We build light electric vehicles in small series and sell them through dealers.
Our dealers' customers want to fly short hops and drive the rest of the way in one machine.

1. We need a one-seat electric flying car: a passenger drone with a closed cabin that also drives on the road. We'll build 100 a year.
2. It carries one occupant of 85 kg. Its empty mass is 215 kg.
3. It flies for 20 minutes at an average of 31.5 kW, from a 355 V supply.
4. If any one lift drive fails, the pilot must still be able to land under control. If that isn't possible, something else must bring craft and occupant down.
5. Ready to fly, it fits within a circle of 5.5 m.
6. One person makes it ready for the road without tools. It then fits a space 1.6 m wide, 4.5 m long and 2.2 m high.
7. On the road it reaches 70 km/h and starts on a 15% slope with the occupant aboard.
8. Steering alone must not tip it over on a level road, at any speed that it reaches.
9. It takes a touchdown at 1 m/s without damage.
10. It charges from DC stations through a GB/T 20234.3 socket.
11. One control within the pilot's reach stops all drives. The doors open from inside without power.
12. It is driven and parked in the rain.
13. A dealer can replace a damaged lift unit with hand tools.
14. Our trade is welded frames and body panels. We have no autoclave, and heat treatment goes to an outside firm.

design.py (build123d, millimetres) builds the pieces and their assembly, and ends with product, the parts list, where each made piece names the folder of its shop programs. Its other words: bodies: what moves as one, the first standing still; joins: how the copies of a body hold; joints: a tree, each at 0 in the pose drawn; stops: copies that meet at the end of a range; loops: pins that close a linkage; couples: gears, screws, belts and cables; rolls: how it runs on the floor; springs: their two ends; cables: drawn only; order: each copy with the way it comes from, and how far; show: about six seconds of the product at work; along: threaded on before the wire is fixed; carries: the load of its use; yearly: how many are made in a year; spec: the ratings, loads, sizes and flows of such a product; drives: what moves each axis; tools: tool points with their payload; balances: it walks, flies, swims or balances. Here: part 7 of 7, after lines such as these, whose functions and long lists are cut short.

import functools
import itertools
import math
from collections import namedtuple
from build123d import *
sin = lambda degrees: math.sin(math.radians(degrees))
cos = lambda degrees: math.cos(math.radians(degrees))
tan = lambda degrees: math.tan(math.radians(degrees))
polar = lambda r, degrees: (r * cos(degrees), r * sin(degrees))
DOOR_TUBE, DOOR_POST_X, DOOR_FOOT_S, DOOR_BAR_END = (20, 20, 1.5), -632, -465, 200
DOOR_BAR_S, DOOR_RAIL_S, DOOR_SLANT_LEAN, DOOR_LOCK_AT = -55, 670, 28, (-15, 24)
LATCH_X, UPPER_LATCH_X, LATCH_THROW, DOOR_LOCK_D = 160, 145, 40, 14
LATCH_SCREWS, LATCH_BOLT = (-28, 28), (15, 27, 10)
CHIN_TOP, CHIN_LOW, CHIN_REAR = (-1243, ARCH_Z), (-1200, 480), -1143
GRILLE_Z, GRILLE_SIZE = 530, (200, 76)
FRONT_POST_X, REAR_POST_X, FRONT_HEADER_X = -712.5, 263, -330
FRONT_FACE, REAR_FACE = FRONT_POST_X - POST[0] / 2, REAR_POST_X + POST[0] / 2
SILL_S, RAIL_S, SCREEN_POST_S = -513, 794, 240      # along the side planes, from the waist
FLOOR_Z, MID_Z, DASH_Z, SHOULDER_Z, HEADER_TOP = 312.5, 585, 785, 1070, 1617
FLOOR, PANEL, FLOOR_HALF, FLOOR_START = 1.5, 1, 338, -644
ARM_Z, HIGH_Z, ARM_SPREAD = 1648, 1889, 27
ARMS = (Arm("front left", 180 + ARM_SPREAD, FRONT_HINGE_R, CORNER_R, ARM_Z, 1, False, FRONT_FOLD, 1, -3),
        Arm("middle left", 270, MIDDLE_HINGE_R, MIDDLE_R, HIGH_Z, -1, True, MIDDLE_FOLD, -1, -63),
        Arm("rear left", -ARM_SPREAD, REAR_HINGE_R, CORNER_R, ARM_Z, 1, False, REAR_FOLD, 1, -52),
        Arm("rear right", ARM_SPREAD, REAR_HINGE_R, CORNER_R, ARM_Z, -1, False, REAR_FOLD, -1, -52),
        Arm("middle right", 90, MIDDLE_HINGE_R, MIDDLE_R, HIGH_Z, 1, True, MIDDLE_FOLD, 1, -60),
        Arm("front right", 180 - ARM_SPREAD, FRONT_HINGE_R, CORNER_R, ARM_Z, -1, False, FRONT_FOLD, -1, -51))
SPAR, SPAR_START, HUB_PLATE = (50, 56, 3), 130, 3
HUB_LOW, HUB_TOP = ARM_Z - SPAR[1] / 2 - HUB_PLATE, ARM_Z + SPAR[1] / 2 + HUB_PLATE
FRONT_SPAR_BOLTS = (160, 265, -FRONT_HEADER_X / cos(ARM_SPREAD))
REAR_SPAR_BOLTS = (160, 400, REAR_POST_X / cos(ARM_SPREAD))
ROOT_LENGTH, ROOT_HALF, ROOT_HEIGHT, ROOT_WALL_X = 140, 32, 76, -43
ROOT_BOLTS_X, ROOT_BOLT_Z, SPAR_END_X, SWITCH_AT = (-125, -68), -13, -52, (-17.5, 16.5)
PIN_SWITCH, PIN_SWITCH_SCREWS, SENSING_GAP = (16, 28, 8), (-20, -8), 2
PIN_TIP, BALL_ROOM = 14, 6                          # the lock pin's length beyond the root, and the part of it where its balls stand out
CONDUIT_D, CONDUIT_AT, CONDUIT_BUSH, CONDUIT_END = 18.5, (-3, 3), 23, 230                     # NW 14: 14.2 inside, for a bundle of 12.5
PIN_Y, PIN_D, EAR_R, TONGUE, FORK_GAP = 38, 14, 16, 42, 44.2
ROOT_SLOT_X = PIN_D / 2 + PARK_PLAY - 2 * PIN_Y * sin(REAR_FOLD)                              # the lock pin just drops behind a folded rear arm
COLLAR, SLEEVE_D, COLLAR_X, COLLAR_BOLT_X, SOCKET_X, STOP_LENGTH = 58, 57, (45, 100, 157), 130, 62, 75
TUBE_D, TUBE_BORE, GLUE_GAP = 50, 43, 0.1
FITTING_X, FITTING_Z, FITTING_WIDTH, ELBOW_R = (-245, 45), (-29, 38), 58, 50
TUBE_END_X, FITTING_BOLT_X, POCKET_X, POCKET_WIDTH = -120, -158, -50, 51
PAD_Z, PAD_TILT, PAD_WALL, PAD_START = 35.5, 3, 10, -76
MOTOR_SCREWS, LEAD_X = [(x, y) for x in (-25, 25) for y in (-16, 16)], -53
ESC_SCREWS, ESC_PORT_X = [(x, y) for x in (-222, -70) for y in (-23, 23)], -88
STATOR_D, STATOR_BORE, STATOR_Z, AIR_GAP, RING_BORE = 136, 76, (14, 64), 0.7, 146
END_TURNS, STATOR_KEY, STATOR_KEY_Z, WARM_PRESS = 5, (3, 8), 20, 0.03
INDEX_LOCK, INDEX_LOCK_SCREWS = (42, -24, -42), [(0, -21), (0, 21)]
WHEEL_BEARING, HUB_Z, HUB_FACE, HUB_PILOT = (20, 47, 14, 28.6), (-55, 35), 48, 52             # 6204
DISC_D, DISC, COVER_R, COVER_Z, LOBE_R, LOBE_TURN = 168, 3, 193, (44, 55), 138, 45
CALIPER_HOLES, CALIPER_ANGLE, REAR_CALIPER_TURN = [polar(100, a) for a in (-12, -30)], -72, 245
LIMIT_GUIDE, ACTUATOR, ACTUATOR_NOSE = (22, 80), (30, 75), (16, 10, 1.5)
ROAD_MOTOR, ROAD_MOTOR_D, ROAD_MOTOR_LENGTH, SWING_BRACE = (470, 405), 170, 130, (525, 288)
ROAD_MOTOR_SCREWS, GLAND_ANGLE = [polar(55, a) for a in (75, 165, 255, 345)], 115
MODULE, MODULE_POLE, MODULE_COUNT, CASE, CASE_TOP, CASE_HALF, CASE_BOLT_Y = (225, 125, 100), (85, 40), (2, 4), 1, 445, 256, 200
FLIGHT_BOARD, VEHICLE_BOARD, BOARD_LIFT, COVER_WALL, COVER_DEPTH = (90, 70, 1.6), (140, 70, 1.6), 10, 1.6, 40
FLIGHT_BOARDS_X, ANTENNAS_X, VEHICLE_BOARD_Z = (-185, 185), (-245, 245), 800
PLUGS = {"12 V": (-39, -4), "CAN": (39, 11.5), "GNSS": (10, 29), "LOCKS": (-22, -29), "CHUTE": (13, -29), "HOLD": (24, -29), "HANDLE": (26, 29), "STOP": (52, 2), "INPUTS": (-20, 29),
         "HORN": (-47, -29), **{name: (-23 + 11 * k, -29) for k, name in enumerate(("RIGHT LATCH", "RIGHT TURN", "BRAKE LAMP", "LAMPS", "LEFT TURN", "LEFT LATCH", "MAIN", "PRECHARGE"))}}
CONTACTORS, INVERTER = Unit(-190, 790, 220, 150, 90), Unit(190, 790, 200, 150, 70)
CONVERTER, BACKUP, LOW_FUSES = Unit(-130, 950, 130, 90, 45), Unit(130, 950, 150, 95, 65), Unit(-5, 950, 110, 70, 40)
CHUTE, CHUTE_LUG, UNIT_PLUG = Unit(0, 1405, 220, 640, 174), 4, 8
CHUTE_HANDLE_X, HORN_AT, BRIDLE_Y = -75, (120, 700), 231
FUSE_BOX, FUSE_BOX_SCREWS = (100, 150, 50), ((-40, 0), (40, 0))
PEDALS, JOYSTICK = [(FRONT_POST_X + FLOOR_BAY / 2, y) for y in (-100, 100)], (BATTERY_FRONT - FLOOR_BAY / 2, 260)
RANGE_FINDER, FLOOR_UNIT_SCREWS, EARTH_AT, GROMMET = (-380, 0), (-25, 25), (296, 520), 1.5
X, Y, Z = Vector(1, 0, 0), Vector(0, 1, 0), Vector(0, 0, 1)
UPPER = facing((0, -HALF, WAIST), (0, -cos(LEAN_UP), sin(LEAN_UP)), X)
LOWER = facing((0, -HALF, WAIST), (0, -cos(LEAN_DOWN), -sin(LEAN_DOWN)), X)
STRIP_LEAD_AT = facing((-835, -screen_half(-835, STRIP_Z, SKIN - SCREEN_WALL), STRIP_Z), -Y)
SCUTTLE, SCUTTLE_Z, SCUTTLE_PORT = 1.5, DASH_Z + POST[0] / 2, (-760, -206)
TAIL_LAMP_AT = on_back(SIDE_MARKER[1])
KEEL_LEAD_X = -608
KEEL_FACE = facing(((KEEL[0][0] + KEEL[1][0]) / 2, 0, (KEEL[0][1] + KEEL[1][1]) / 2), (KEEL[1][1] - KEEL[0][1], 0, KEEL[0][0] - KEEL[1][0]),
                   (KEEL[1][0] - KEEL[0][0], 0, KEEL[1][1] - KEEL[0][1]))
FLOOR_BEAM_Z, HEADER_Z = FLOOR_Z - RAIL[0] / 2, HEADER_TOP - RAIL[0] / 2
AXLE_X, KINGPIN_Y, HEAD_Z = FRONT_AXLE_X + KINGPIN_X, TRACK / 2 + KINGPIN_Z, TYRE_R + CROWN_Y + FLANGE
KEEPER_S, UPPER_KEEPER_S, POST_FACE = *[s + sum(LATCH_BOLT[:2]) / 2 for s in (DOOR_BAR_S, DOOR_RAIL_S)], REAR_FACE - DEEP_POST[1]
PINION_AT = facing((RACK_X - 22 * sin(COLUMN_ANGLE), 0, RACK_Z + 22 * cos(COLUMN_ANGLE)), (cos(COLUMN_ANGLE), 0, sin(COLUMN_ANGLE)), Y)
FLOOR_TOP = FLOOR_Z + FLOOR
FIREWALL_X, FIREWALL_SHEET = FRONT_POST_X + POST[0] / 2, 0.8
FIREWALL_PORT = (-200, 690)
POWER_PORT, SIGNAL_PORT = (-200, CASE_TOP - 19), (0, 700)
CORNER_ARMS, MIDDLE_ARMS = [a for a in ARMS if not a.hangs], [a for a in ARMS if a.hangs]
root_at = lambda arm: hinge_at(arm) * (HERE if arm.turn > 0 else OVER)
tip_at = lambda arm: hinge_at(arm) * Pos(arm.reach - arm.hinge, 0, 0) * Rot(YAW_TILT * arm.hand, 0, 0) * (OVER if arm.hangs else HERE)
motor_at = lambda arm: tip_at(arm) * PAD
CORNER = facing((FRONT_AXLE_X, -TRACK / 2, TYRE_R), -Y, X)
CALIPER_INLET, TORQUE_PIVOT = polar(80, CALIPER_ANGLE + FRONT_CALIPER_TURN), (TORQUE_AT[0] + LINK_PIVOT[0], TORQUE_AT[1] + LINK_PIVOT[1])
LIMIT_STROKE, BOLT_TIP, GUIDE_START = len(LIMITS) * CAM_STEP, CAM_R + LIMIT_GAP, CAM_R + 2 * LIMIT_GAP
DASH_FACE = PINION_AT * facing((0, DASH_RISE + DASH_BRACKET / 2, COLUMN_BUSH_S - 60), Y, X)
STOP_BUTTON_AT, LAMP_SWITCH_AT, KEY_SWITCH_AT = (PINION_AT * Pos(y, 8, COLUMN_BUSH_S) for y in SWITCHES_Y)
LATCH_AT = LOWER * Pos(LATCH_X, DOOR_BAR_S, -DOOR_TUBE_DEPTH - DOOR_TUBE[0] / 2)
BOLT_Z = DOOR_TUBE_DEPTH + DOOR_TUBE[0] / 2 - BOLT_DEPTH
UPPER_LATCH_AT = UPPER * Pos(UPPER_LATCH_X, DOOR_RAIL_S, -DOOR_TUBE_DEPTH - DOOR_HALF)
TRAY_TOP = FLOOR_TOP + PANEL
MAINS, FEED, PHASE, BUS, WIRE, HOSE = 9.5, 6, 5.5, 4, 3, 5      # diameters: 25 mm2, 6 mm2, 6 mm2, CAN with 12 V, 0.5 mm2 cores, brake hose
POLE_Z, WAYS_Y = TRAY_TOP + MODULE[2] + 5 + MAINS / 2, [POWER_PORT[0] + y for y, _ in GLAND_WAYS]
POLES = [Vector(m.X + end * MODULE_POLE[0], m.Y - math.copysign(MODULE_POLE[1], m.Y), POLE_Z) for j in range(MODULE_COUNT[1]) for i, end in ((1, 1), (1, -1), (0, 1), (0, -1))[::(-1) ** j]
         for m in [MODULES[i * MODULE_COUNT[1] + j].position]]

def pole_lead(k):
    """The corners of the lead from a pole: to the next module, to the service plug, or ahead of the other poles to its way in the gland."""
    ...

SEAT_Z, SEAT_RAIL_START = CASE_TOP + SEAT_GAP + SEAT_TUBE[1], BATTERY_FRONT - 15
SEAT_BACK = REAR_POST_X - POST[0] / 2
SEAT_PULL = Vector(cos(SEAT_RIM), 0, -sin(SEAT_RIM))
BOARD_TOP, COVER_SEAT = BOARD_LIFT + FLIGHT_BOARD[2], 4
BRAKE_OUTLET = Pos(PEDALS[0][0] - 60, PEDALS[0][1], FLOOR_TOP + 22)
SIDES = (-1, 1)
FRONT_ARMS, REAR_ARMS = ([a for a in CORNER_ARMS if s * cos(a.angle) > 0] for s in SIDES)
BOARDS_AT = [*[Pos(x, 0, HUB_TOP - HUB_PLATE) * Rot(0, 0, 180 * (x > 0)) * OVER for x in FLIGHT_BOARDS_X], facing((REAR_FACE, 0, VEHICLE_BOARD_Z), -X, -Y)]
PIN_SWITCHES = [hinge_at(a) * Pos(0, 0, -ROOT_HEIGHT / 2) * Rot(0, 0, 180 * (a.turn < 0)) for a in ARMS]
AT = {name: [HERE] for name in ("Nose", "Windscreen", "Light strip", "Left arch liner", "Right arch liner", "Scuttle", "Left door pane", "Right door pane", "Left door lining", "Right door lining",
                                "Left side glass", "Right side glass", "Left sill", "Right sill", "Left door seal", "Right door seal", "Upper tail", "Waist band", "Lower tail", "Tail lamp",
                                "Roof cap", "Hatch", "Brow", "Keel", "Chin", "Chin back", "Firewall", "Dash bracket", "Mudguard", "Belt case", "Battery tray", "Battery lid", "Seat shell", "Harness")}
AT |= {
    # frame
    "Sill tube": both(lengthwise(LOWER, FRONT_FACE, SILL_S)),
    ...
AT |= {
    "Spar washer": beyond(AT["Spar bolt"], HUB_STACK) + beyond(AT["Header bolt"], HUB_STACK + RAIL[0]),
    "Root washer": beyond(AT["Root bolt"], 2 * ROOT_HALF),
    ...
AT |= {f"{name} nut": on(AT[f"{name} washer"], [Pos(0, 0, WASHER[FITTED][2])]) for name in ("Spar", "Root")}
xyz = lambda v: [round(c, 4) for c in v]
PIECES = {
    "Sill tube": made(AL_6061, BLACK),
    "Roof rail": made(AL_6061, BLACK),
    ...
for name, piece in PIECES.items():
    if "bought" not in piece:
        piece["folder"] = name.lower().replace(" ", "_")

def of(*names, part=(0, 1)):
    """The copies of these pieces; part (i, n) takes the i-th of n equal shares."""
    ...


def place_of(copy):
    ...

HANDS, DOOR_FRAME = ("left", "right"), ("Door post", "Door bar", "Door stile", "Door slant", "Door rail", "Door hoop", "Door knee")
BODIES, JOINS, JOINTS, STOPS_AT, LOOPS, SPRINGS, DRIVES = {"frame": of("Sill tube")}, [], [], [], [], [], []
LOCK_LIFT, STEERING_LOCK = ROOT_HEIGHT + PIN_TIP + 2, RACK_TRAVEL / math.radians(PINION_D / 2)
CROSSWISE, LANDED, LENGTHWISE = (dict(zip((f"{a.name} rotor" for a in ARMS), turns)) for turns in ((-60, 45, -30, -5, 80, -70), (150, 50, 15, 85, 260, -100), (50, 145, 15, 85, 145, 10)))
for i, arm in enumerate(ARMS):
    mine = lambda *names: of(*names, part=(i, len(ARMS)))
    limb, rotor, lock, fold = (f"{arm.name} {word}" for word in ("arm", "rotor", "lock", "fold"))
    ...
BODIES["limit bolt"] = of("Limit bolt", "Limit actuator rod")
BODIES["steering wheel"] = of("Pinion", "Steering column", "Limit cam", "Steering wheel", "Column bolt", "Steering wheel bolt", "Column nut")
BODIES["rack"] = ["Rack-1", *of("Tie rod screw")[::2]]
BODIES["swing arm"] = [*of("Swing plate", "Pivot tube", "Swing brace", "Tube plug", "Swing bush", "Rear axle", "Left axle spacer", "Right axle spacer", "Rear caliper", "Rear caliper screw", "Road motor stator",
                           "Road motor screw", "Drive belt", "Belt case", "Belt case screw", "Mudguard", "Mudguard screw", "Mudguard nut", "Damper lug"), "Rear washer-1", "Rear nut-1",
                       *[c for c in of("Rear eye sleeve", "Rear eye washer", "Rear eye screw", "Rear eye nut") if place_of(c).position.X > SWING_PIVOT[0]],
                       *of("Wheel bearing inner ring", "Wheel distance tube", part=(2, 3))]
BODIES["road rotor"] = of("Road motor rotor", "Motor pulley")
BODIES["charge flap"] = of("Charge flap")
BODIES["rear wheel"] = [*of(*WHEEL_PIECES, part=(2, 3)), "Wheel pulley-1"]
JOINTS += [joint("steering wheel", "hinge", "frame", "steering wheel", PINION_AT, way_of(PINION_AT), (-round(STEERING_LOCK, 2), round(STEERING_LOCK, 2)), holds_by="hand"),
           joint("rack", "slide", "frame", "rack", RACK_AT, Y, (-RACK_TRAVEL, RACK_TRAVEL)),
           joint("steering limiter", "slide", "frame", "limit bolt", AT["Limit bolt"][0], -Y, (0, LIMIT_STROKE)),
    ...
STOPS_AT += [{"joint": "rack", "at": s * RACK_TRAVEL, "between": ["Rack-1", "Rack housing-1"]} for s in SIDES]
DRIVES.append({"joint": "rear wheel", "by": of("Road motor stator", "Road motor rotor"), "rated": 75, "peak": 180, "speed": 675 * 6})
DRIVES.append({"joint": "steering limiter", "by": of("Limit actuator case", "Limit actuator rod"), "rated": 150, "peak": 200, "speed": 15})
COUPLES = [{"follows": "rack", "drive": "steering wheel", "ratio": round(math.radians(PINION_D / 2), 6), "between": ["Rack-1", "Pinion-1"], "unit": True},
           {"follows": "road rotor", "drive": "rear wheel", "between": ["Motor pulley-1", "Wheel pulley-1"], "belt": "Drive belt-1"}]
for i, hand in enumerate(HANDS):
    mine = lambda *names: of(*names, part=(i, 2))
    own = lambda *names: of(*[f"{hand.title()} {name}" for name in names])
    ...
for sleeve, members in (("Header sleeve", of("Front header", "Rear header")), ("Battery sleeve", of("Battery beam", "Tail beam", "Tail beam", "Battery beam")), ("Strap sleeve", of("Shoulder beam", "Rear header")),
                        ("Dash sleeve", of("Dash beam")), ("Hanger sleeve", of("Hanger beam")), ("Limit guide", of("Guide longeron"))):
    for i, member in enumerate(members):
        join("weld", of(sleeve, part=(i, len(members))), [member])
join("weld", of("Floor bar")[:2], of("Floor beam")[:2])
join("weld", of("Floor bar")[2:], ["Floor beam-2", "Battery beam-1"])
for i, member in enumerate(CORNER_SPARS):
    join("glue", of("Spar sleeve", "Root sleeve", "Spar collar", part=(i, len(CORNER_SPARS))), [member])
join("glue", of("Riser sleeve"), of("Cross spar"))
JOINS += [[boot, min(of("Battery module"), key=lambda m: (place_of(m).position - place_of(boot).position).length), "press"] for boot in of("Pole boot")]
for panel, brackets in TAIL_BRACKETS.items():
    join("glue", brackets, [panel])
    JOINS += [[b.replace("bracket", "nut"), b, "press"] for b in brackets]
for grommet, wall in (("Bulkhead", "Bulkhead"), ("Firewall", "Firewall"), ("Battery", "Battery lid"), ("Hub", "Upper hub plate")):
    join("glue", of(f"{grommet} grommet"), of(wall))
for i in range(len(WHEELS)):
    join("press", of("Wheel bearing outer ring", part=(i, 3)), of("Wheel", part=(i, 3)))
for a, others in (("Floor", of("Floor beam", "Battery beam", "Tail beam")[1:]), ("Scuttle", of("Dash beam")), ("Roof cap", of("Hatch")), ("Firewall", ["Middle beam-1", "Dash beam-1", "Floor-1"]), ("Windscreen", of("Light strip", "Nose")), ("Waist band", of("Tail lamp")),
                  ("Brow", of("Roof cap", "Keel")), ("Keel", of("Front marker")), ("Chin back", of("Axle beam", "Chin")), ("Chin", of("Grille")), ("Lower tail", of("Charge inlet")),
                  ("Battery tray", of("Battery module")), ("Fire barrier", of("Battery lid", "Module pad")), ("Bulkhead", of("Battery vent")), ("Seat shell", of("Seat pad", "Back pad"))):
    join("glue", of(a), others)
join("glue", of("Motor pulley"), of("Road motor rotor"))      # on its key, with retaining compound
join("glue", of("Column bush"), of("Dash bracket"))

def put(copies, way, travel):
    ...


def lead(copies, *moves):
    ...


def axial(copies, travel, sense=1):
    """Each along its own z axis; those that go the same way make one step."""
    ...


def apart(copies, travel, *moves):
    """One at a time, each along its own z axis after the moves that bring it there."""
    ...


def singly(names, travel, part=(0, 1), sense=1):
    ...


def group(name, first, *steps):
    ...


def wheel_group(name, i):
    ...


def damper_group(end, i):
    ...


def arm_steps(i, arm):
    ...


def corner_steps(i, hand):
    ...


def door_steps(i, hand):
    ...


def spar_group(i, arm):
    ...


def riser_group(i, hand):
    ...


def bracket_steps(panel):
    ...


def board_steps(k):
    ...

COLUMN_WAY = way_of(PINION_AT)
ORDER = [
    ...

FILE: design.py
    group("battery", of("Battery tray"), put(of("Battery module"), Z, 150), put(of("Pole boot"), Z, 30), put(of("Battery seal"), Z, 150), put(["@lid"], Z, 150)),
    lead(["@battery"], Z * 7, -Y * 30, -X * 110, Z * 170, -Y * 700),
    *apart(of("Battery bolt"), 190, -X * 100), *singly(["Battery nut", "Battery vent"], 70),
    *[step for i in (1, 0) for step in (group(f"{HANDS[i]} seat rail", of("Seat rail", part=(i, 2)), put(of("Seat leg", "Seat stud", part=(i, 2)), Z, 180)),
                                        lead([f"@{HANDS[i]} seat rail"], -X * 115, Z * 30, -Y * 800))],
    *singly(["Seat leg bolt"], 90), *apart(of("Seat stud bolt"), 90, -X * 150),
    group("seat", of("Seat shell"), put(of("Seat pad", "Back pad"), -SEAT_PULL, 400)), lead(["@seat"], -X * 50, -Y * 700), *singly(["Seat washer", "Seat screw"], 300),
    lead(of("Harness", "Left lap anchor", "Right lap anchor", "Shoulder anchor"), (-250, 0, 200), Z * 200, -Y * 800), *apart(of("Lap belt bolt"), 190, -X * 150), *singly(["Lap belt nut", "Shoulder bolt"], 70),
    put(of("Steering wheel"), COLUMN_WAY, 60), *axial(["Steering wheel bolt-1", "Column nut-2"], 50),
    # roof hub and parachute
    *[spar_group(i, arm) for i, arm in enumerate(FRONT_ARMS + REAR_ARMS)], group("cross spar", of("Cross spar"), *singly(["Riser sleeve"], 70)),
    group("hub floor", of("Lower hub plate"), *singly(["Parachute handle", "Handle screw"], 30)), put(["@hub floor"], Z, 70), *[put([f"@{name} spar"], Z, 40) for name in (*[a.name for a in CORNER_ARMS], "cross")],
    group("avionics deck", of("Upper hub plate"), *singly(["Cap pillar", "Pillar nut", "Fuse box", "Fuse box screw", "Antenna", "Hub grommet"], 30), *board_steps(0), *board_steps(1)), put(["@avionics deck"], Z, 60),
    *singly(["Spar bolt", "Header bolt"], 140), *apart(of("Spar washer", "Spar nut"), 150), put(of("Parachute"), X, 350), *singly(["Parachute nut"], 25),
    *[step for bolt, s in zip(of("Parachute bolt"), SIDES) for step in apart([bolt], 55, -Z * 150, -X * 100, Y * s * 500)],
    group("cap", of("Roof cap"), put(of("Riser collar", "Lid seal", "Hatch"), Z, 70)), put(["@cap"], Z, 250), lead(of("Brow"), -Z * 3, -X * 400),
    *[riser_group(i, hand) for i, hand in enumerate(HANDS)], *[put([f"@{hand} riser"], Z, 130) for hand in HANDS], *singly(["Riser screw"], 220), *singly(["Lifting eye"], 30),
    # swing arm with motor and wheel
    group("swing frame", of("Pivot tube"), put(["Swing plate-1"], -Y, 60), put(["Swing plate-2"], Y, 60), put(of("Swing brace"), Y, 220), *singly(["Damper lug", "Swing bush", "Tube plug"], 40)),
    group("road motor", of("Road motor stator", "Road motor rotor"), put(of("Motor pulley"), Y, 50)), wheel_group("rear hub", 2),
    group("rear wheel", ["@rear hub"], put(of("Wheel pulley"), Y, 40), *axial(of("Hub screw", part=(2, 3)), 50), put(of("Left axle spacer"), -Y, 40), put(of("Right axle spacer"), Y, 60)),
    group("swing arm", ["@swing frame"], put(["@road motor"], Z, 250), *singly(["Road motor screw"], 40), put(["@rear wheel", "Rear caliper-1"], X, 400), *singly(["Rear caliper screw"], 40),
          {"put": of("Drive belt"), "in_place": "threaded"},      # it is hung in before motor and wheel, and tensioned in the motor's slots
          put(of("Rear axle"), Y, 240), *singly(["Rear washer", "Rear nut"], 40), put(of("Swing sleeve"), Y, 240), put(of("Belt case"), Y, 60), *singly(["Belt case screw"], 30),
          put(of("Mudguard"), Z, 100), *singly(["Mudguard screw"], 40), *apart(of("Mudguard nut"), 14, -Z * 30, -X * 140, Z * 200)),
    put(["@swing arm"], X, 200), *singly(["Swing washer"], 40), put(of("Swing pin"), Y, 300), put(of("Swing nut"), -Y, 40),
    *[step for i, s in enumerate(SIDES) for step in (damper_group("Rear", i), lead([f"@{HANDS[i]} rear damper"], (17, 0, 70), Y * s * 450))],
    *apart(of("Rear eye washer"), 20, Z * 80), *singly(["Rear eye screw"], 60), *apart(of("Rear eye nut"), 20, Z * 80),
    # skin, doors and front wheels
    put(of("Pillar seal"), -X, 30), *[put([seal], Y * s, 30) for seal, s in zip(of("Jamb seal"), SIDES)], group("lower tail", of("Lower tail"), put(of("Charge inlet", "Charge flap"), Y, 100), *bracket_steps("Lower tail-1")), put(["@lower tail"], X, 1000),
    group("band", of("Waist band"), put(of("Tail lamp"), X, 80), *singly(["Side marker"], 20), *bracket_steps("Waist band-1")), put(["@band"], X, 500),
    group("upper tail", of("Upper tail"), *bracket_steps("Upper tail-1")), put(["@upper tail"], X, 500),
    *[lead([screw], -X * 150, Y * math.copysign(300, place_of(screw).position.Y)) for screw in of("Tail screw")],
    *[lead(of(name, part=(i, 2)), -X * 70, Y * s * 200) for name in ("Keeper", "Keeper screw") for i, s in enumerate(SIDES)],
    group("chin", of("Chin"), put(of("Grille"), X, 150), *singly(["Nose lamp"], 20), put(of("Chin back"), X, 20)), put(["@chin"], -X, 200), put(of("Nose"), -X, 650),
    *[lead(of(f"{hand.title()} arch liner"), -Y * s * 15, (-25, 0, -25), Y * s * 200) for hand, s in zip(HANDS, SIDES)],
    *[step for i, s in enumerate(SIDES) for step in apart(of("Liner rivet", part=(i, 2)), 12, Y * s * 150)],
    *[step for i, hand in enumerate(HANDS) for step in door_steps(i, hand)],
    group("windscreen", of("Windscreen"), put(of("Light strip"), -X, 400)), put(["@windscreen"], -X, 900), group("keel", of("Keel"), *axial(of("Front marker"), 30)), lead(["@keel"], -X * 8, -Z * 2, -X * 200),
    *[step for i, hand in enumerate(HANDS) for step in corner_steps(i, hand)],
    *[step for i, arm in enumerate(ARMS) for step in arm_steps(i, arm)],
    put(of("Roof lid"), Z, 70), *singly(["Cap knob"], 30),      # once the arms are plugged in
]


# ================================================================ cables and hoses
# ties and stick-on bases hold them every 150 mm and beside each plug; these aren't drawn
CABLES = []
ORANGE, SHEATH, EARTH = "#e0661a rubber", "black rubber", "#7da832 rubber"
seen = lambda place, *points: [(place * Pos(*p)).position for p in points]
riding = lambda body, points: [(body, p) for p in points]


def cable(d, finish, *corners):
    """Corners are points of the frame, or (body, point); each is rounded to four diameters, if there is room."""
    corners = [c if isinstance(c, tuple) and isinstance(c[0], str) else ("frame", c) for c in corners]
    points = [Vector(*p) for _, p in corners]
    ways = [(b - a).normalized() for a, b in zip(points, points[1:])]
    backs = [0, *[max(4 * d * tan(a.get_angle(b) / 2), d) * (a.get_angle(b) > 0.5) for a, b in zip(ways, ways[1:])], 0]
    room = [min(1, ((q - p).length - 1) / max(a + b, 1)) for p, q, a, b in zip(points, points[1:], backs, backs[1:])]
    through = [[corners[0][0], xyz(points[0]), xyz(ways[0])]]
    for k, (body, _) in enumerate(corners[1:-1], 1):
        back = backs[k] * min(room[k - 1:k + 1])
        through += [[body, xyz(points[k] - ways[k - 1] * back), xyz(ways[k - 1])]] * (back > 0) + [[body, xyz(points[k] + ways[k] * back), xyz(ways[k])]]
    CABLES.append({"d": d, "finish": finish, "through": [*through, [corners[-1][0], xyz(points[-1]), xyz(ways[-1])]]})


def plug(board, name, rise):
    """The plug's first pin, and the corner above it."""
    return seen(BOARDS_AT[board] * Pos(*PLUGS[name], BOARD_TOP), (0, 0, 0), (0, 0, rise))


def socket(unit, y, up, depth=18):
    return Vector(REAR_FACE + PANEL + depth, y, unit.z + up * (unit.height / 2 + UNIT_PLUG))


def from_behind(place, depth, aside=0):
    return seen(place, (aside, 0, -depth), (aside, 0, 0))


def to_hub(arm, k):
    """From its socket on the distribution box to the hinge: beside the spar's sleeves, or up the riser's channel."""
    radial = Rot(0, 0, arm.angle)
    if arm.hangs:
        out, lane, z = -arm.turn * 38, -arm.turn * (12 - 8 * k), HUB_TOP + 44 - 8 * k
        return seen(radial, (FUSE_BOX[1] / 2, out, z), (122, out, z), (156, lane, z), (175, lane, 1770), (205, lane, HIGH_Z + 4 * arm.turn))
    lane, drop, z = -14 * math.copysign(1, tan(arm.angle)), 74 + 8 * k, HUB_TOP + 10 + 8 * k
    start = (FUSE_BOX[0] / 2 - 14 * sin(ARM_SPREAD)) / cos(ARM_SPREAD)
    return seen(radial, (start, lane, z), (drop, lane, z), (drop, lane, ARM_Z - 10 + 8 * k), (max(FRONT_SPAR_BOLTS + REAR_SPAR_BOLTS) + 20, lane, ARM_Z - 10 + 8 * k))

def over_hinge(arm, y=0, z=0):
    """The way of a corrugated conduit: its bush holds it in the root, and as the arm folds it slides up to 92 out of the tongue, with its end still past the collar's bolt."""
    (cy, cz), past_bolt = CONDUIT_AT, 1.5 + CONDUIT_D / 2 - TUBE_BORE / 2
    fast = seen(root_at(arm), (ROOT_WALL_X - 8, cy + y, cz + z), (ROOT_SLOT_X - 4, cy + y, cz + z))
    return fast + riding(f"{arm.name} arm", seen(root_at(arm), (ROOT_SLOT_X + 20, cy + y, cz + z), (SOCKET_X - 20, cy + y, cz + z), (COLLAR_BOLT_X - 25, past_bolt + y, z), (CONDUIT_END, past_bolt + y, z)))


WAVE = 44
for arm, switch in zip(ARMS, PIN_SWITCHES):
    limb, waves = f"{arm.name} arm", (arm.reach - arm.hinge - CONDUIT_END - 225) // WAVE      # the leads lie in waves in the tube, and pay out as the arm folds
    cable(CONDUIT_D, SHEATH, *over_hinge(arm))
    for k, (d, finish, y, z, lane) in enumerate(((FEED, ORANGE, 3.1, -1, 7), (FEED, ORANGE, -3.1, -1, -7), (BUS, SHEATH, 0, 4, 0))):
        drop = [(x, arm.turn * lane * (-1 if arm.hangs else 1), -7) for x in (FITTING_BOLT_X - 30, ESC_PORT_X - 14)]
        slack = [(CONDUIT_END + WAVE * (n + 1), lane, (25 if 0 < n < waves - 1 else 16) * (-1) ** n) for n in range(waves)]
        cable(d, finish, *to_hub(arm, k), *seen(root_at(arm), (-ROOT_LENGTH - 20, CONDUIT_AT[0] + y, CONDUIT_AT[1] + z)), *over_hinge(arm, y, z)[1:],
              *riding(limb, seen(root_at(arm), *slack) + seen(tip_at(arm), *drop, (*drop[1][:2], FITTING_Z[0]))))
    switch_end, gap, below = ROOT_SLOT_X - 22.5, (SPAR_END_X + ROOT_WALL_X) / 2, -arm.turn * ((ROOT_HEIGHT + PIN_SWITCH[2]) / 2 + BALL_ROOM)
    cable(WIRE, SHEATH, *to_hub(arm, 3), *seen(root_at(arm), (-ROOT_LENGTH - 20, *SWITCH_AT), (switch_end, *SWITCH_AT)))
    cable(WIRE, SHEATH, *seen(root_at(arm), (switch_end, *SWITCH_AT), (-82, *SWITCH_AT), (-82, 12, SWITCH_AT[1]), (gap, 12, 12), (gap, 12, below), (-PIN_SWITCH[0] / 2, PIN_SWITCH_SCREWS[1], below)))
    cable(1.5, "stainless steel 304", *seen(switch * Pos(0, 0, ROOT_HEIGHT), (-2.5, PIN_SWITCH_SCREWS[1], 1), (-70, PIN_SWITCH_SCREWS[1], 8), (-70, -PIN_Y, 15)),
          *riding(f"{arm.name} lock", seen(switch, (-8, -PIN_Y, ROOT_HEIGHT + 15))))      # the lock pin's lanyard
    for d, x, y in ((PHASE, 3, 3), (PHASE, 3, -3), (PHASE, -3, 3), (WIRE, -3, -3)):
        cable(d, SHEATH, *riding(limb, seen(tip_at(arm), (ESC_PORT_X + 17 + x, y, FITTING_Z[0]), (ESC_PORT_X + 17 + x, y, FITTING_Z[0] + 12))
                                 + seen(motor_at(arm), (LEAD_X + x, y, -PAD_WALL - 10), (LEAD_X + x, y / 1.2, STATOR_Z[0] - END_TURNS))))
    cable(WIRE, SHEATH, *riding(limb, seen(tip_at(arm), (ESC_PORT_X, 8, FITTING_Z[0]), (ESC_PORT_X, 10, 0)) + seen(motor_at(arm), (*polar(INDEX_LOCK[0] / 2, 150), sum(INDEX_LOCK[1:]) / 2))))

# the pack's two strings, their contactors, and what they feed
DECK_Z, DUCT_X = HUB_TOP + 19, REAR_FACE + PANEL + 18
up_from_port = lambda y: [(DUCT_X, y, POWER_PORT[1]), socket(CONTACTORS, y, -1)]
for k in range(len(POLES)):
    corners = pole_lead(k)
    if k % 8 in (0, 7):
        cable(MAINS, ORANGE, *corners, *up_from_port(corners[-1].Y))
    elif k % 8 not in (2, 6):
        cable(MAINS, ORANGE, *corners)
cable(BUS, SHEATH, (POLES[0].X - 10, WAYS_Y[4], TRAY_TOP + MODULE[2]), (POLES[0].X + 8, WAYS_Y[4], POWER_PORT[1]), *up_from_port(WAYS_Y[4]))
row_x = lambda row: DUCT_X - 7 + 14 * row


def to_deck(y, lane, row=0):
    """Up behind the bulkhead, round the bridle's loop, and over the upper hub plate to the distribution box."""
    x, z = row_x(row), DECK_Z + 11 * row
    return [(x, y, 1400), (x + 16, y, 1500), (x + 16, y, z), (FUSE_BOX[0] / 2 + 60, lane, z), (FUSE_BOX[0] / 2, lane, z)]


for k in (0, 1):
    for row in (0, 1):
        cable(MAINS, ORANGE, socket(CONTACTORS, -222 - 16 * k, 1, 11 + 14 * row), *to_deck(-222 - 16 * k, -50 - 13 * k, row))
    cable(BUS, ORANGE, socket(CONTACTORS, -160 + 10 * k, 1), socket(CONVERTER, -160 + 10 * k, -1))
    cable(FEED, ORANGE, socket(CONTACTORS, -150 + 10 * k, -1, 11), (DUCT_X - 7, -150 + 10 * k, 645 + 10 * k), (DUCT_X - 7, 230 - 10 * k, 645 + 10 * k), socket(INVERTER, 230 - 10 * k, -1, 11))
    back, out = seen(AT["Charge inlet"][0], (8, 20 * k - 10, -75), (8, 20 * k - 10, -112 + 12 * k))
    cable(8, ORANGE, back, out, (out.X, out.Y, 580), (DUCT_X, -258 - 12 * k, 660), socket(CONTACTORS, -258 - 12 * k, -1))
back, out = seen(AT["Charge inlet"][0], (-14, 10, -75), (-14, 10, -135))
cable(FEED, SHEATH, back, out, (out.X, out.Y, 580), (DUCT_X, -245, 660), socket(CONTACTORS, -245, -1))      # CC1, CC2, S+, S-, A+ and A-
cable(FEED, EARTH, *seen(AT["Charge inlet"][0], (-14, -10, -75), (-14, -10, -200)), *seen(AT["Earth screw"][0], (0, -8, 30), (0, -8, 0)))
for k, (d, finish) in enumerate(((PHASE, ORANGE), (PHASE, ORANGE), (PHASE, ORANGE), (BUS, SHEATH))):
    gland = [(ROAD_MOTOR[0] + x, 9 * k - 10, ROAD_MOTOR[1] + z) for x, z in (polar(ROAD_MOTOR_D / 2 + 60, GLAND_ANGLE), polar(ROAD_MOTOR_D / 2 + 10, GLAND_ANGLE))]
    cable(d, finish, socket(INVERTER, 118 + 9 * k, -1, 25), (DUCT_X + 7, 118 + 9 * k, 678 - 3 * k), (350, 9 * k, 640), *riding("swing arm", gland))

# 12 V: converter and backup battery to the fuse box, and from it a fused feed for each flight board, and one for the front marker
for unit, y, inlet in ((CONVERTER, -95, -35), (BACKUP, 85, 25)):
    cable(FEED, SHEATH, socket(unit, y, 1), (DUCT_X, y, 1032), (DUCT_X, inlet, 1032), socket(LOW_FUSES, inlet, 1))
for outlet, y, row in ((-20, -222, 2), (10, 222, 0)):
    cable(FEED, SHEATH, socket(LOW_FUSES, outlet, 1, 25), (row_x(1), outlet, 1048), (row_x(1), y * 0.7, 1048), (row_x(row), y, 1150), *to_deck(y, math.copysign(50, y), row))
cable(2.5, SHEATH, socket(LOW_FUSES, -5, 1, 11), (row_x(0), -5, 1042), (row_x(0), 130, 1042), (row_x(1), 222, 1250), *to_deck(222, 0, 1)[:3], (110, 82, HUB_TOP + 10), (-100, 82, HUB_TOP + 10),
      (-365, 70, HUB_TOP + 10), (-420, 0, ARM_Z - 10), (KEEL_LEAD_X, 0, ARM_Z - 10), *from_behind(KEEL_FACE, 16.3))

# the flight boards
cable(BUS, SHEATH, socket(CONTACTORS, -208, 1, 25), (row_x(1), -208, 900), (row_x(2), -210, 980), (row_x(2), -230, 1100), *to_deck(-230, -60, 2))      # HOLD, and the handle's interlock loop
for board, s in enumerate(SIDES):
    def up_the_port(name, lane, rise, z, out=95):
        """Out through the cover's notch."""
        (x, y), high = PLUGS[name], BOARD_TOP + rise
        turn = [(FLIGHT_BOARD[0] / 2 - 14, lane, high)] * (lane != y)
        return plug(board, name, rise) + seen(BOARDS_AT[board], *turn, (out, lane, high), (out, lane, -HUB_PLATE - z))

    for name, lane, rise, d, out in (("12 V", 3, 22, BUS, 95), ("CAN", PLUGS["CAN"][1], 18, BUS, 95), ("LOCKS", -2, 22, BUS, 95), ("HOLD", -11, 20, BUS, 95), ("HANDLE", 7.5, 23, WIRE, 102)):
        *way, top = up_the_port(name, lane, rise, 44, out)
        cable(d, SHEATH, *way, top, (s * FUSE_BOX[0] / 2, top.Y, top.Z))
    cable(WIRE, SHEATH, *up_the_port("GNSS", 7.5, 14, 16), (ANTENNAS_X[board] - s * 55, 0, HUB_TOP + 6), (ANTENNAS_X[board] - s * 25, 0, HUB_TOP + 6))
    round_box = [(-125, 30, HUB_TOP + 6), (-100, 86, HUB_TOP + 4), (170, 86, HUB_TOP + 4)] if s < 0 else [(140, -12, HUB_TOP + 6)]
    cable(WIRE, SHEATH, *up_the_port("CHUTE", -6.5, 20, 16), *round_box, (225, -s * 50, HUB_TOP + 4), (REAR_FACE + PANEL, -s * 50, HUB_TOP + 4))
cable(HOSE, SHEATH, *seen(AT["Parachute handle"][0], (30, 0, 9), (90, 0, 9)), (110, 54, HUB_LOW - 9), (190, 54, HUB_LOW - 9), (230, 54, ARM_Z - 8), (REAR_FACE + PANEL, 54, ARM_Z - 8))
cable(BUS, SHEATH, *seen(AT["Parachute handle"][0], (-30, 0, 9), (-53, 20, 9)), (-128, -20, 1640), (-100, -26, 1668), (-100, -26, HUB_TOP + 44), (-FUSE_BOX[0] / 2, -26, HUB_TOP + 44))      # the handle's switches

# earth straps from the two power boxes to the frame
for s, unit, screw in zip(SIDES, (CONTACTORS, INVERTER), AT["Earth screw"]):
    cable(BUS, EARTH, (DUCT_X + 32, s * 205, unit.z - unit.height / 2), (DUCT_X + 32, s * 205, 590), *seen(screw, (7, 0, 45), (7, 0, 0)))

# the parachute's aramid bridle: four legs, sewn round the ends of both headers. They meet 0.7 m over the hub, above the loaded centre of mass, so that it hangs level.
#   The front legs are stowed between the risers, on top of all cables, and tear out through the cap
CHUTE_TOP = CHUTE.z + CHUTE.height / 2
for s in SIDES:
    for x, way, stowed in ((FRONT_HEADER_X, 1, ((-130, 70, 8), (130, 70, 8), (230, 60, 3), (300, 50, 4), (320, 45, 0))), (REAR_POST_X, -1, ((245, 195, 3), (300, 85, 4), (320, 70, 0)))):
        loop = [(x + way * u, s * BRIDLE_Y, HEADER_Z + v) for u, v in ((23, 55), (-26, 33), (-26, -31), (26, -31), (26, 95))]
        cable(6, "#b89a3c plastic", *loop, *[(u, s * v, CHUTE_TOP + w) for u, v, w in stowed])

# the vehicle board
LANE_X, CROSS_X, FLOOR_LANE_Z, WALL_LANE_X = POST_FACE - 10, SEAT_BACK - 2, FLOOR_TOP + 5, FIREWALL_X + 22


def along_floor(lane, high):
    """Across behind the seat, down beside the battery, and forward."""
    return [(LANE_X, lane, SIGNAL_PORT[1] + high), (LANE_X, lane, FLOOR_LANE_Z)]


def to_cabin(name, rise, lane, high):
    pin, above = plug(2, name, rise)
    return [pin, above, (above.X, pin.Y, SIGNAL_PORT[1] + 40), (CROSS_X, pin.Y, SIGNAL_PORT[1] + high), *along_floor(lane, high)]


def to_tail(name, rise, y, high, x=DUCT_X + 7):
    """Out under the cover, and back through the bulkhead."""
    pin, above = plug(2, name, rise)
    return [pin, above, (above.X, pin.Y, SIGNAL_PORT[1] + 50), (above.X, y, SIGNAL_PORT[1] + high), (x, y, SIGNAL_PORT[1] + high)]


def to_nose(y, z):
    """Up the firewall and through its port."""
    return [(WALL_LANE_X, FIREWALL_PORT[0] + y, 450), (WALL_LANE_X, FIREWALL_PORT[0] + y, FIREWALL_PORT[1] + z), (FRONT_FACE - 30, FIREWALL_PORT[0] + y, FIREWALL_PORT[1] + z)]


def to_dash(lane, switch):
    return [(WALL_LANE_X, lane, FLOOR_LANE_Z), (WALL_LANE_X, lane * 0.8, 500), *seen(switch, (0, 0, -150), (0, 0, -45))]


cable(FEED, SHEATH, *to_tail("12 V", 22, 30, 0, DUCT_X), socket(LOW_FUSES, 30, -1))
for name, way, y, z in (("MAIN", -28, -116, 682), ("PRECHARGE", -35, -108, 688)):
    cable(WIRE, SHEATH, *to_tail(name, 20, way, 0), (DUCT_X + 7, y, z), socket(CONTACTORS, y, -1, 25))
cable(BUS, SHEATH, *to_tail("CAN", 23, -20, -8), (DUCT_X + 7, -124, 672), socket(CONTACTORS, -124, -1, 25))
cable(BUS, SHEATH, socket(CONTACTORS, -110, 1, 26), (DUCT_X + 8, -110, 890), (DUCT_X + 8, 120, 890), socket(INVERTER, 120, 1, 26))
cable(BUS, SHEATH, socket(INVERTER, 238, 1, 11), *to_deck(238, 63))
# the road bus runs on to the range finder, the display and the steering limiter
finder_x, under_dash, on_actuator = RANGE_FINDER[0], from_behind(DASH_FACE, 24), (AT["Limit actuator case"][0] * Pos(0, 0, ACTUATOR[1] - 16)).position + Z * ACTUATOR[0] / 2
cable(BUS, SHEATH, *to_cabin("CAN", 23, 295, -35), (-290, 295, FLOOR_LANE_Z), (-290, 60, FLOOR_LANE_Z), (finder_x, 2.2, FLOOR_TOP + 22), (finder_x, 2.2, FLOOR_Z))
cable(BUS, SHEATH, (finder_x, -2.2, FLOOR_Z), (finder_x, -2.2, FLOOR_TOP + 22), (-470, 0, FLOOR_LANE_Z), (WALL_LANE_X, 0, FLOOR_LANE_Z), (WALL_LANE_X, 0, 450), (WALL_LANE_X, 50, 700),
      under_dash[0] + Y * 45, *from_behind(DASH_FACE, 24, 2.2))
cable(BUS, SHEATH, *from_behind(DASH_FACE, 24, -2.2)[::-1], under_dash[0] - Y * 22, (WALL_LANE_X, -24, 760), (WALL_LANE_X, -140, FIREWALL_PORT[1]), *to_nose(13, 0)[1:], (-775, -120, 735),
      (-775, on_actuator.Y, 735), on_actuator + Z * 60, on_actuator)
# the joystick has a lead of its own to the hub for each flight bus: one back along the floor and up behind the bulkhead, one forward and up the right screen pillar
cable(BUS, SHEATH, (JOYSTICK[0] + 35, JOYSTICK[1] + 15, FLOOR_TOP + 25), (JOYSTICK[0] + 80, JOYSTICK[1] + 15, FLOOR_TOP + 25), (JOYSTICK[0] + 130, 300, FLOOR_LANE_Z), *along_floor(300, -30)[::-1],
      (CROSS_X, 36, 694), (row_x(1), 36, 694), (row_x(1), 60, 760), (row_x(1), 60, 882), (row_x(1), 238, 882), *to_deck(238, 63, 1))
up_the_pillar = [(p.X, -p.Y, p.Z) for p in seen(UPPER, (WALL_LANE_X, 20, -40), (FRONT_POST_X + 12, SCREEN_POST_S, -38), (-385, 710, -38))]
cable(BUS, SHEATH, (JOYSTICK[0] - 35, JOYSTICK[1], FLOOR_LANE_Z), (WALL_LANE_X, JOYSTICK[1], FLOOR_LANE_Z), (WALL_LANE_X, JOYSTICK[1], 700), *up_the_pillar, (-275, 236, 1540), (-275, 236, HUB_TOP + 18),
      (-130, 66, HUB_TOP + 18), (-FUSE_BOX[0] / 2, 62, HUB_TOP + 18))
cable(WIRE, SHEATH, *to_cabin("STOP", 23, 305, -25), *to_dash(305, STOP_BUTTON_AT * Pos(-4, 0, 0)))
cable(WIRE, SHEATH, socket(CONTACTORS, -132, -1, 25), (DUCT_X + 7, -132, 664), (DUCT_X + 7, -12, 690), (CROSS_X, -12, 690), *along_floor(309, -20), *to_dash(309, STOP_BUTTON_AT * Pos(4, 0, 0)))
for lane, high, switch in ((-328, 5, LAMP_SWITCH_AT), (-332, 10, KEY_SWITCH_AT)):
    cable(WIRE, SHEATH, *to_cabin("INPUTS", 23, lane, high), *to_dash(lane, switch))
for i, (hand, s) in enumerate(zip(HANDS, SIDES)):
    x, y = PEDALS[i]
    flip = lambda points: [(p.X, -s * p.Y, p.Z) for p in points]
    cable(WIRE, SHEATH, *to_cabin("INPUTS", 23, s * 313, -15), (x + 25, s * 313, FLOOR_LANE_Z), (x + 25, y + s * (25 + 25 * (s < 0)), FLOOR_LANE_Z))
    bar = seen(LOWER, (DOOR_POST_X + 10, DOOR_BAR_S - 130, -32), (DOOR_POST_X + 30, DOOR_BAR_S + 16, -28), (LATCH_X - 38, DOOR_BAR_S + 16, -28))
    cable(BUS, SHEATH, *to_cabin(f"{hand.upper()} LATCH", 16, s * 318, -5), (WALL_LANE_X, s * 318, FLOOR_LANE_Z), (WALL_LANE_X, s * 318, 500), *riding(f"{hand} door", flip(bar)))
    y, z = sum(LATCH_BOLT[:2]) / 2, BOLT_Z - LATCH_BOLT[2] / 2      # the knob pulls the Bowden cable, which runs up the stile to the back of the upper bolt
    sheath = seen(LATCH_AT, (36.5, y, z - 13), (53, y, z - 13), (53, y + 90, z - 13)) + seen(UPPER_LATCH_AT, (60, y - 48, z), (-62, y - 48, z), (-62, y, z), (-36, y, z))
    cable(4, SHEATH, *riding(f"{hand} latch", flip(seen(LATCH_AT, (35, y, z - 13)))), *riding(f"{hand} door", flip(sheath)), *riding(f"{hand} upper latch", flip(seen(UPPER_LATCH_AT, (10, y, z)))))
    cable(WIRE, SHEATH, *from_behind(TAIL_LAMP_AT, 30)[::-1], (530, s * 250, 885), *from_behind(AT["Side marker"][i], 25, -1.5))
    cable(WIRE, SHEATH, *to_tail(f"{hand.upper()} TURN", 16, s * 12, 8, 400), *from_behind(AT["Side marker"][i], 60, 1.5))
    cable(WIRE, SHEATH, *to_cabin(f"{hand.upper()} TURN", 16, -323 + 18 * i, -35 - 5 * i), (WALL_LANE_X, -323 + 18 * i, FLOOR_LANE_Z), *to_nose(0, 10 * s), (-1020, s * 40, 650), (-1040, s * 40, GRILLE_Z - 20),
          (CHIN_REAR - 25, s * 40, GRILLE_Z - 20), *from_behind(AT["Nose lamp"][i], 25, -1.5))
    # the front brakes' circuit
    down = [(AXLE_X + 65, s * 215, 670), (AXLE_X + 65, s * 215, 500)]
    cable(HOSE, SHEATH, *seen(BRAKE_OUTLET, (0, 6 * s, 0), (-28, 6 * s, 0)), *to_nose(7, 4 * s), *down, *riding(f"{hand} leg", flip(seen(CORNER, (70, 100, -145)))),
          *riding(f"{hand} carrier", flip(seen(CORNER, (*CALIPER_INLET, -135), (*CALIPER_INLET, HUB_Z[0] - DISC / 2 - 26)))))


def to_rear_brake(lane, way):
    """Along the floor, over the lap belt's anchor, and through the bulkhead between the pack's cables."""
    z = POWER_PORT[1] + 15
    return [(-440, lane, FLOOR_LANE_Z), (SEAT_BACK - 60, lane, FLOOR_LANE_Z), (REAR_POST_X - 3 + (lane + 292), lane, z), (REAR_POST_X - 3, way, z), (REAR_FACE + 45, way, z)]


cable(HOSE, SHEATH, *seen(BRAKE_OUTLET, (15, -12, 0), (15, -80, 0)), *to_rear_brake(-292, -210), (400, -150, 390),
      *riding("swing arm", [(490, -106, 325), (565, -106, 308), (615, -70, 303), (690, -68, 266), (734, -68, 264)]))
cable(HOSE, SHEATH, *seen(AT["Brake pedal"][0], (35, -38, 15), (80, -38, 15)), *to_rear_brake(-286, -194), (400, -150, 378),
      *riding("swing arm", [(490, -108, 316), (565, -108, 298), (615, -74, 292), (680, -78, 245)] + seen(AT["Rear caliper"][0], (*polar(123, CALIPER_ANGLE - 12), HUB_Z[0] - DISC / 2 - 21))))      # the parking brake
left_lamp, right_lamp = (from_behind(lamp, 25, 1.5) for lamp in AT["Nose lamp"])
cable(WIRE, SHEATH, *to_cabin("LAMPS", 16, -297, -45), (WALL_LANE_X, -297, FLOOR_LANE_Z), *to_nose(-6, -6), (-1020, -60, 650), (-1040, -60, GRILLE_Z - 20), (CHIN_REAR - 25, -60, GRILLE_Z - 20), *left_lamp)
cable(WIRE, SHEATH, *left_lamp[::-1], *right_lamp)
for name, aside in (("LAMPS", -1.5), ("BRAKE LAMP", 1.5)):
    cable(WIRE, SHEATH, *to_tail(name, 16, 3 * aside, 8, 400), *from_behind(TAIL_LAMP_AT, 40, aside))
cable(WIRE, SHEATH, *to_cabin("LAMPS", 16, -301, -50), (WALL_LANE_X - 5, -301, FLOOR_LANE_Z), *to_nose(-6, 6)[:2], (*SCUTTLE_PORT, FIREWALL_PORT[1] + 6), (*SCUTTLE_PORT, SCUTTLE_Z + 25), *from_behind(STRIP_LEAD_AT, 25))
cable(WIRE, SHEATH, *to_cabin("HORN", 16, -309, -55), (WALL_LANE_X, -309, FLOOR_LANE_Z), *to_nose(-11, 0), (FRONT_FACE - 30, 30, HORN_AT[1]), (FIREWALL_X - 7, HORN_AT[0] - 60, HORN_AT[1]), (FIREWALL_X - 7, HORN_AT[0] - 14, HORN_AT[1]))
cable(WIRE, SHEATH, *to_cabin("INPUTS", 23, -336, 15), (WALL_LANE_X, -336, FLOOR_LANE_Z), *to_nose(-2, 0), *seen(PINION_AT, (-60, 60, 20), (0, 45, 20), (0, 21, 20)))      # the steering angle


# ================================================================ the product
spun = lambda to: {f"{a.name} rotor": a.hand * 1440 + to[f"{a.name} rotor"] for a in ARMS}
SHOW = [{"move": spun(LANDED), "seconds": 2.2, "steady": True},
        {"move": {f"{a.name} lock": LOCK_LIFT for a in ARMS}, "seconds": 0.3}, {"move": {**{f"{a.name} fold": a.fold for a in ARMS}, **spun(LENGTHWISE)}, "seconds": 1.6},
        {"move": {f"{a.name} lock": 0 for a in ARMS}, "seconds": 0.3}, {"light": True, "seconds": 0.2},
        {"move": {"rear wheel": 120, "steering wheel": 200}, "seconds": 0.8}, {"move": {"rear wheel": 300, "steering wheel": -200}, "seconds": 1.1},
        {"move": {"rear wheel": 420, "steering wheel": 0}, "seconds": 0.6}, {"move": {"rear wheel": 1200, "steering limiter": LIMIT_STROKE}, "seconds": 2.1}]

product = {
    "name": "Passenger flying car, a six-rotor drone on three wheels",
    "yearly": 100,
    "pieces": PIECES, "bodies": BODIES, "joins": JOINS, "joints": JOINTS, "stops": STOPS_AT, "loops": LOOPS, "couples": COUPLES, "springs": SPRINGS, "drives": DRIVES,
    "rolls": {"along": [-1, 0, 0], "wheels": [[name, tyre] for name, tyre in zip(("left wheel", "right wheel", "rear wheel"), of("Tyre"))], "driven_by": "rear wheel"},
    "balances": True,
    "tools": [{"on": "Seat shell-1", "at": [0, 0, SEAT_Z], "payload_kg": 85}],
    "carries": [{"on": ["Seat shell-1"], "newtons": 850}],

    # 355 V from two strings of four modules. Each has its service plug with a 250 A fuse, its 350 A contactor and its own 25 mm2 pair to the distribution box, where they join: 150 A in hover,
    #   which one string can give for a landing, and 410 A for seconds at the motors' peak. From there 6 mm2, fused at 80 A, to each of the six motor controllers (69 A at the peak), which reach
    #   their motors by three phase leads and a Hall lead, and the tooth brakes by a lead of their own. By the road contactor, 6 mm2 to the road inverter (40 A), with three phase leads and an encoder lead
    #   to the road motor; 1.5 mm2 to the converter. By the charge contactor, 10 mm2 from the inlet (30 A), whose PE goes to the frame and whose six signal contacts go to the battery manager
    #   in the contactor box, as the modules' monitoring lead does. The pack floats; both power boxes have an earth strap to the frame, and the screens of the orange cables bond the other cases to them.
    # 12 V: the converter (25 A) and the backup battery, which has its own 30 A cut-out, meet only through the diodes of the 12 V fuse box, so that a short in one leaves the other. Its fused outputs:
    #   10 A to the vehicle board and the road bus, 5 A for each flight board with its bus, by a feed of its own through the hub, and 1 A for the front marker, whose lead passes the hub by.
    # 3.3 V, 1 A on each board: its controller and sensors, the satellite receivers (GNSS), and the Hall sensors of pedals and steering (INPUTS).
    # Vehicle board: MAIN and PRECHARGE pull the contactors in; LAMPS, BRAKE LAMP, LEFT TURN, RIGHT TURN and HORN; LEFT LATCH and RIGHT LATCH, whose leads also bring the door switches to INPUTS,
    #   beside the key and the stalk. Flight boards: HOLD keeps the strings' contactors in while flying, so that any one of the three boards is enough; LOCKS reads the lock switch and the pin switch
    #   of each arm, in series; CHUTE fires the parachute. The stop button has one contact in MAIN's supply (STOP) and one in HOLD, and so cuts all drives.
    #   The leads of that circuit end in latching plugs that fit no other socket of the vehicle board: STOP in a Mini-Fit Jr., MAIN in a Micro-Fit 3.0, PRECHARGE in a Nano-Fit.
    #   So do three leads on each flight board: HANDLE in a Mini-Fit Jr., CHUTE in a Micro-Fit 3.0, HOLD in a Nano-Fit.
    # The rotors stand before the parachute leaves: its handle opens the contactors' interlock loop, whatever the boards do, and by its second switch tells both flight boards (HANDLE),
    #   which brake all rotors, in 0.25 s; the controllers short their phases when the 355 V fails. A board that fires CHUTE itself does the same first.
    # Two flight buses (CAN, with 12 V in the same sheath), one for each flight board: hub, motor controllers and joystick are on both, the joystick by two leads that share no plug and no route.
    #   Vehicle board, contactor box, road inverter, range finder, display and steering limiter are on a third, the road bus, behind the hub's isolating gateway.
    # It is tall and narrow, and would tip at 0.2 g. So the limiter's bolt closes in on the column's cam as the speed rises, and the wheel can't be turned beyond 0.15 g; full lock is free below 8 km/h.
    #   The road inverter gives only the speed that the bolt's measured step allows, and none unless all tooth brakes are shut. The flight boards hold the sink to 1 m/s over the last 2 m.
    # Brakes: one hydraulic circuit to the front calipers, one to the rear, and a cable from the parking pedal. The motors are cooled by their rotors' wash.
    "cables": CABLES,
    "order": ORDER,
    "show": SHOW,
    "spec": {"grams": 215000, "volts": 355, "watts": 31500, "run_hours": 0.33},
}
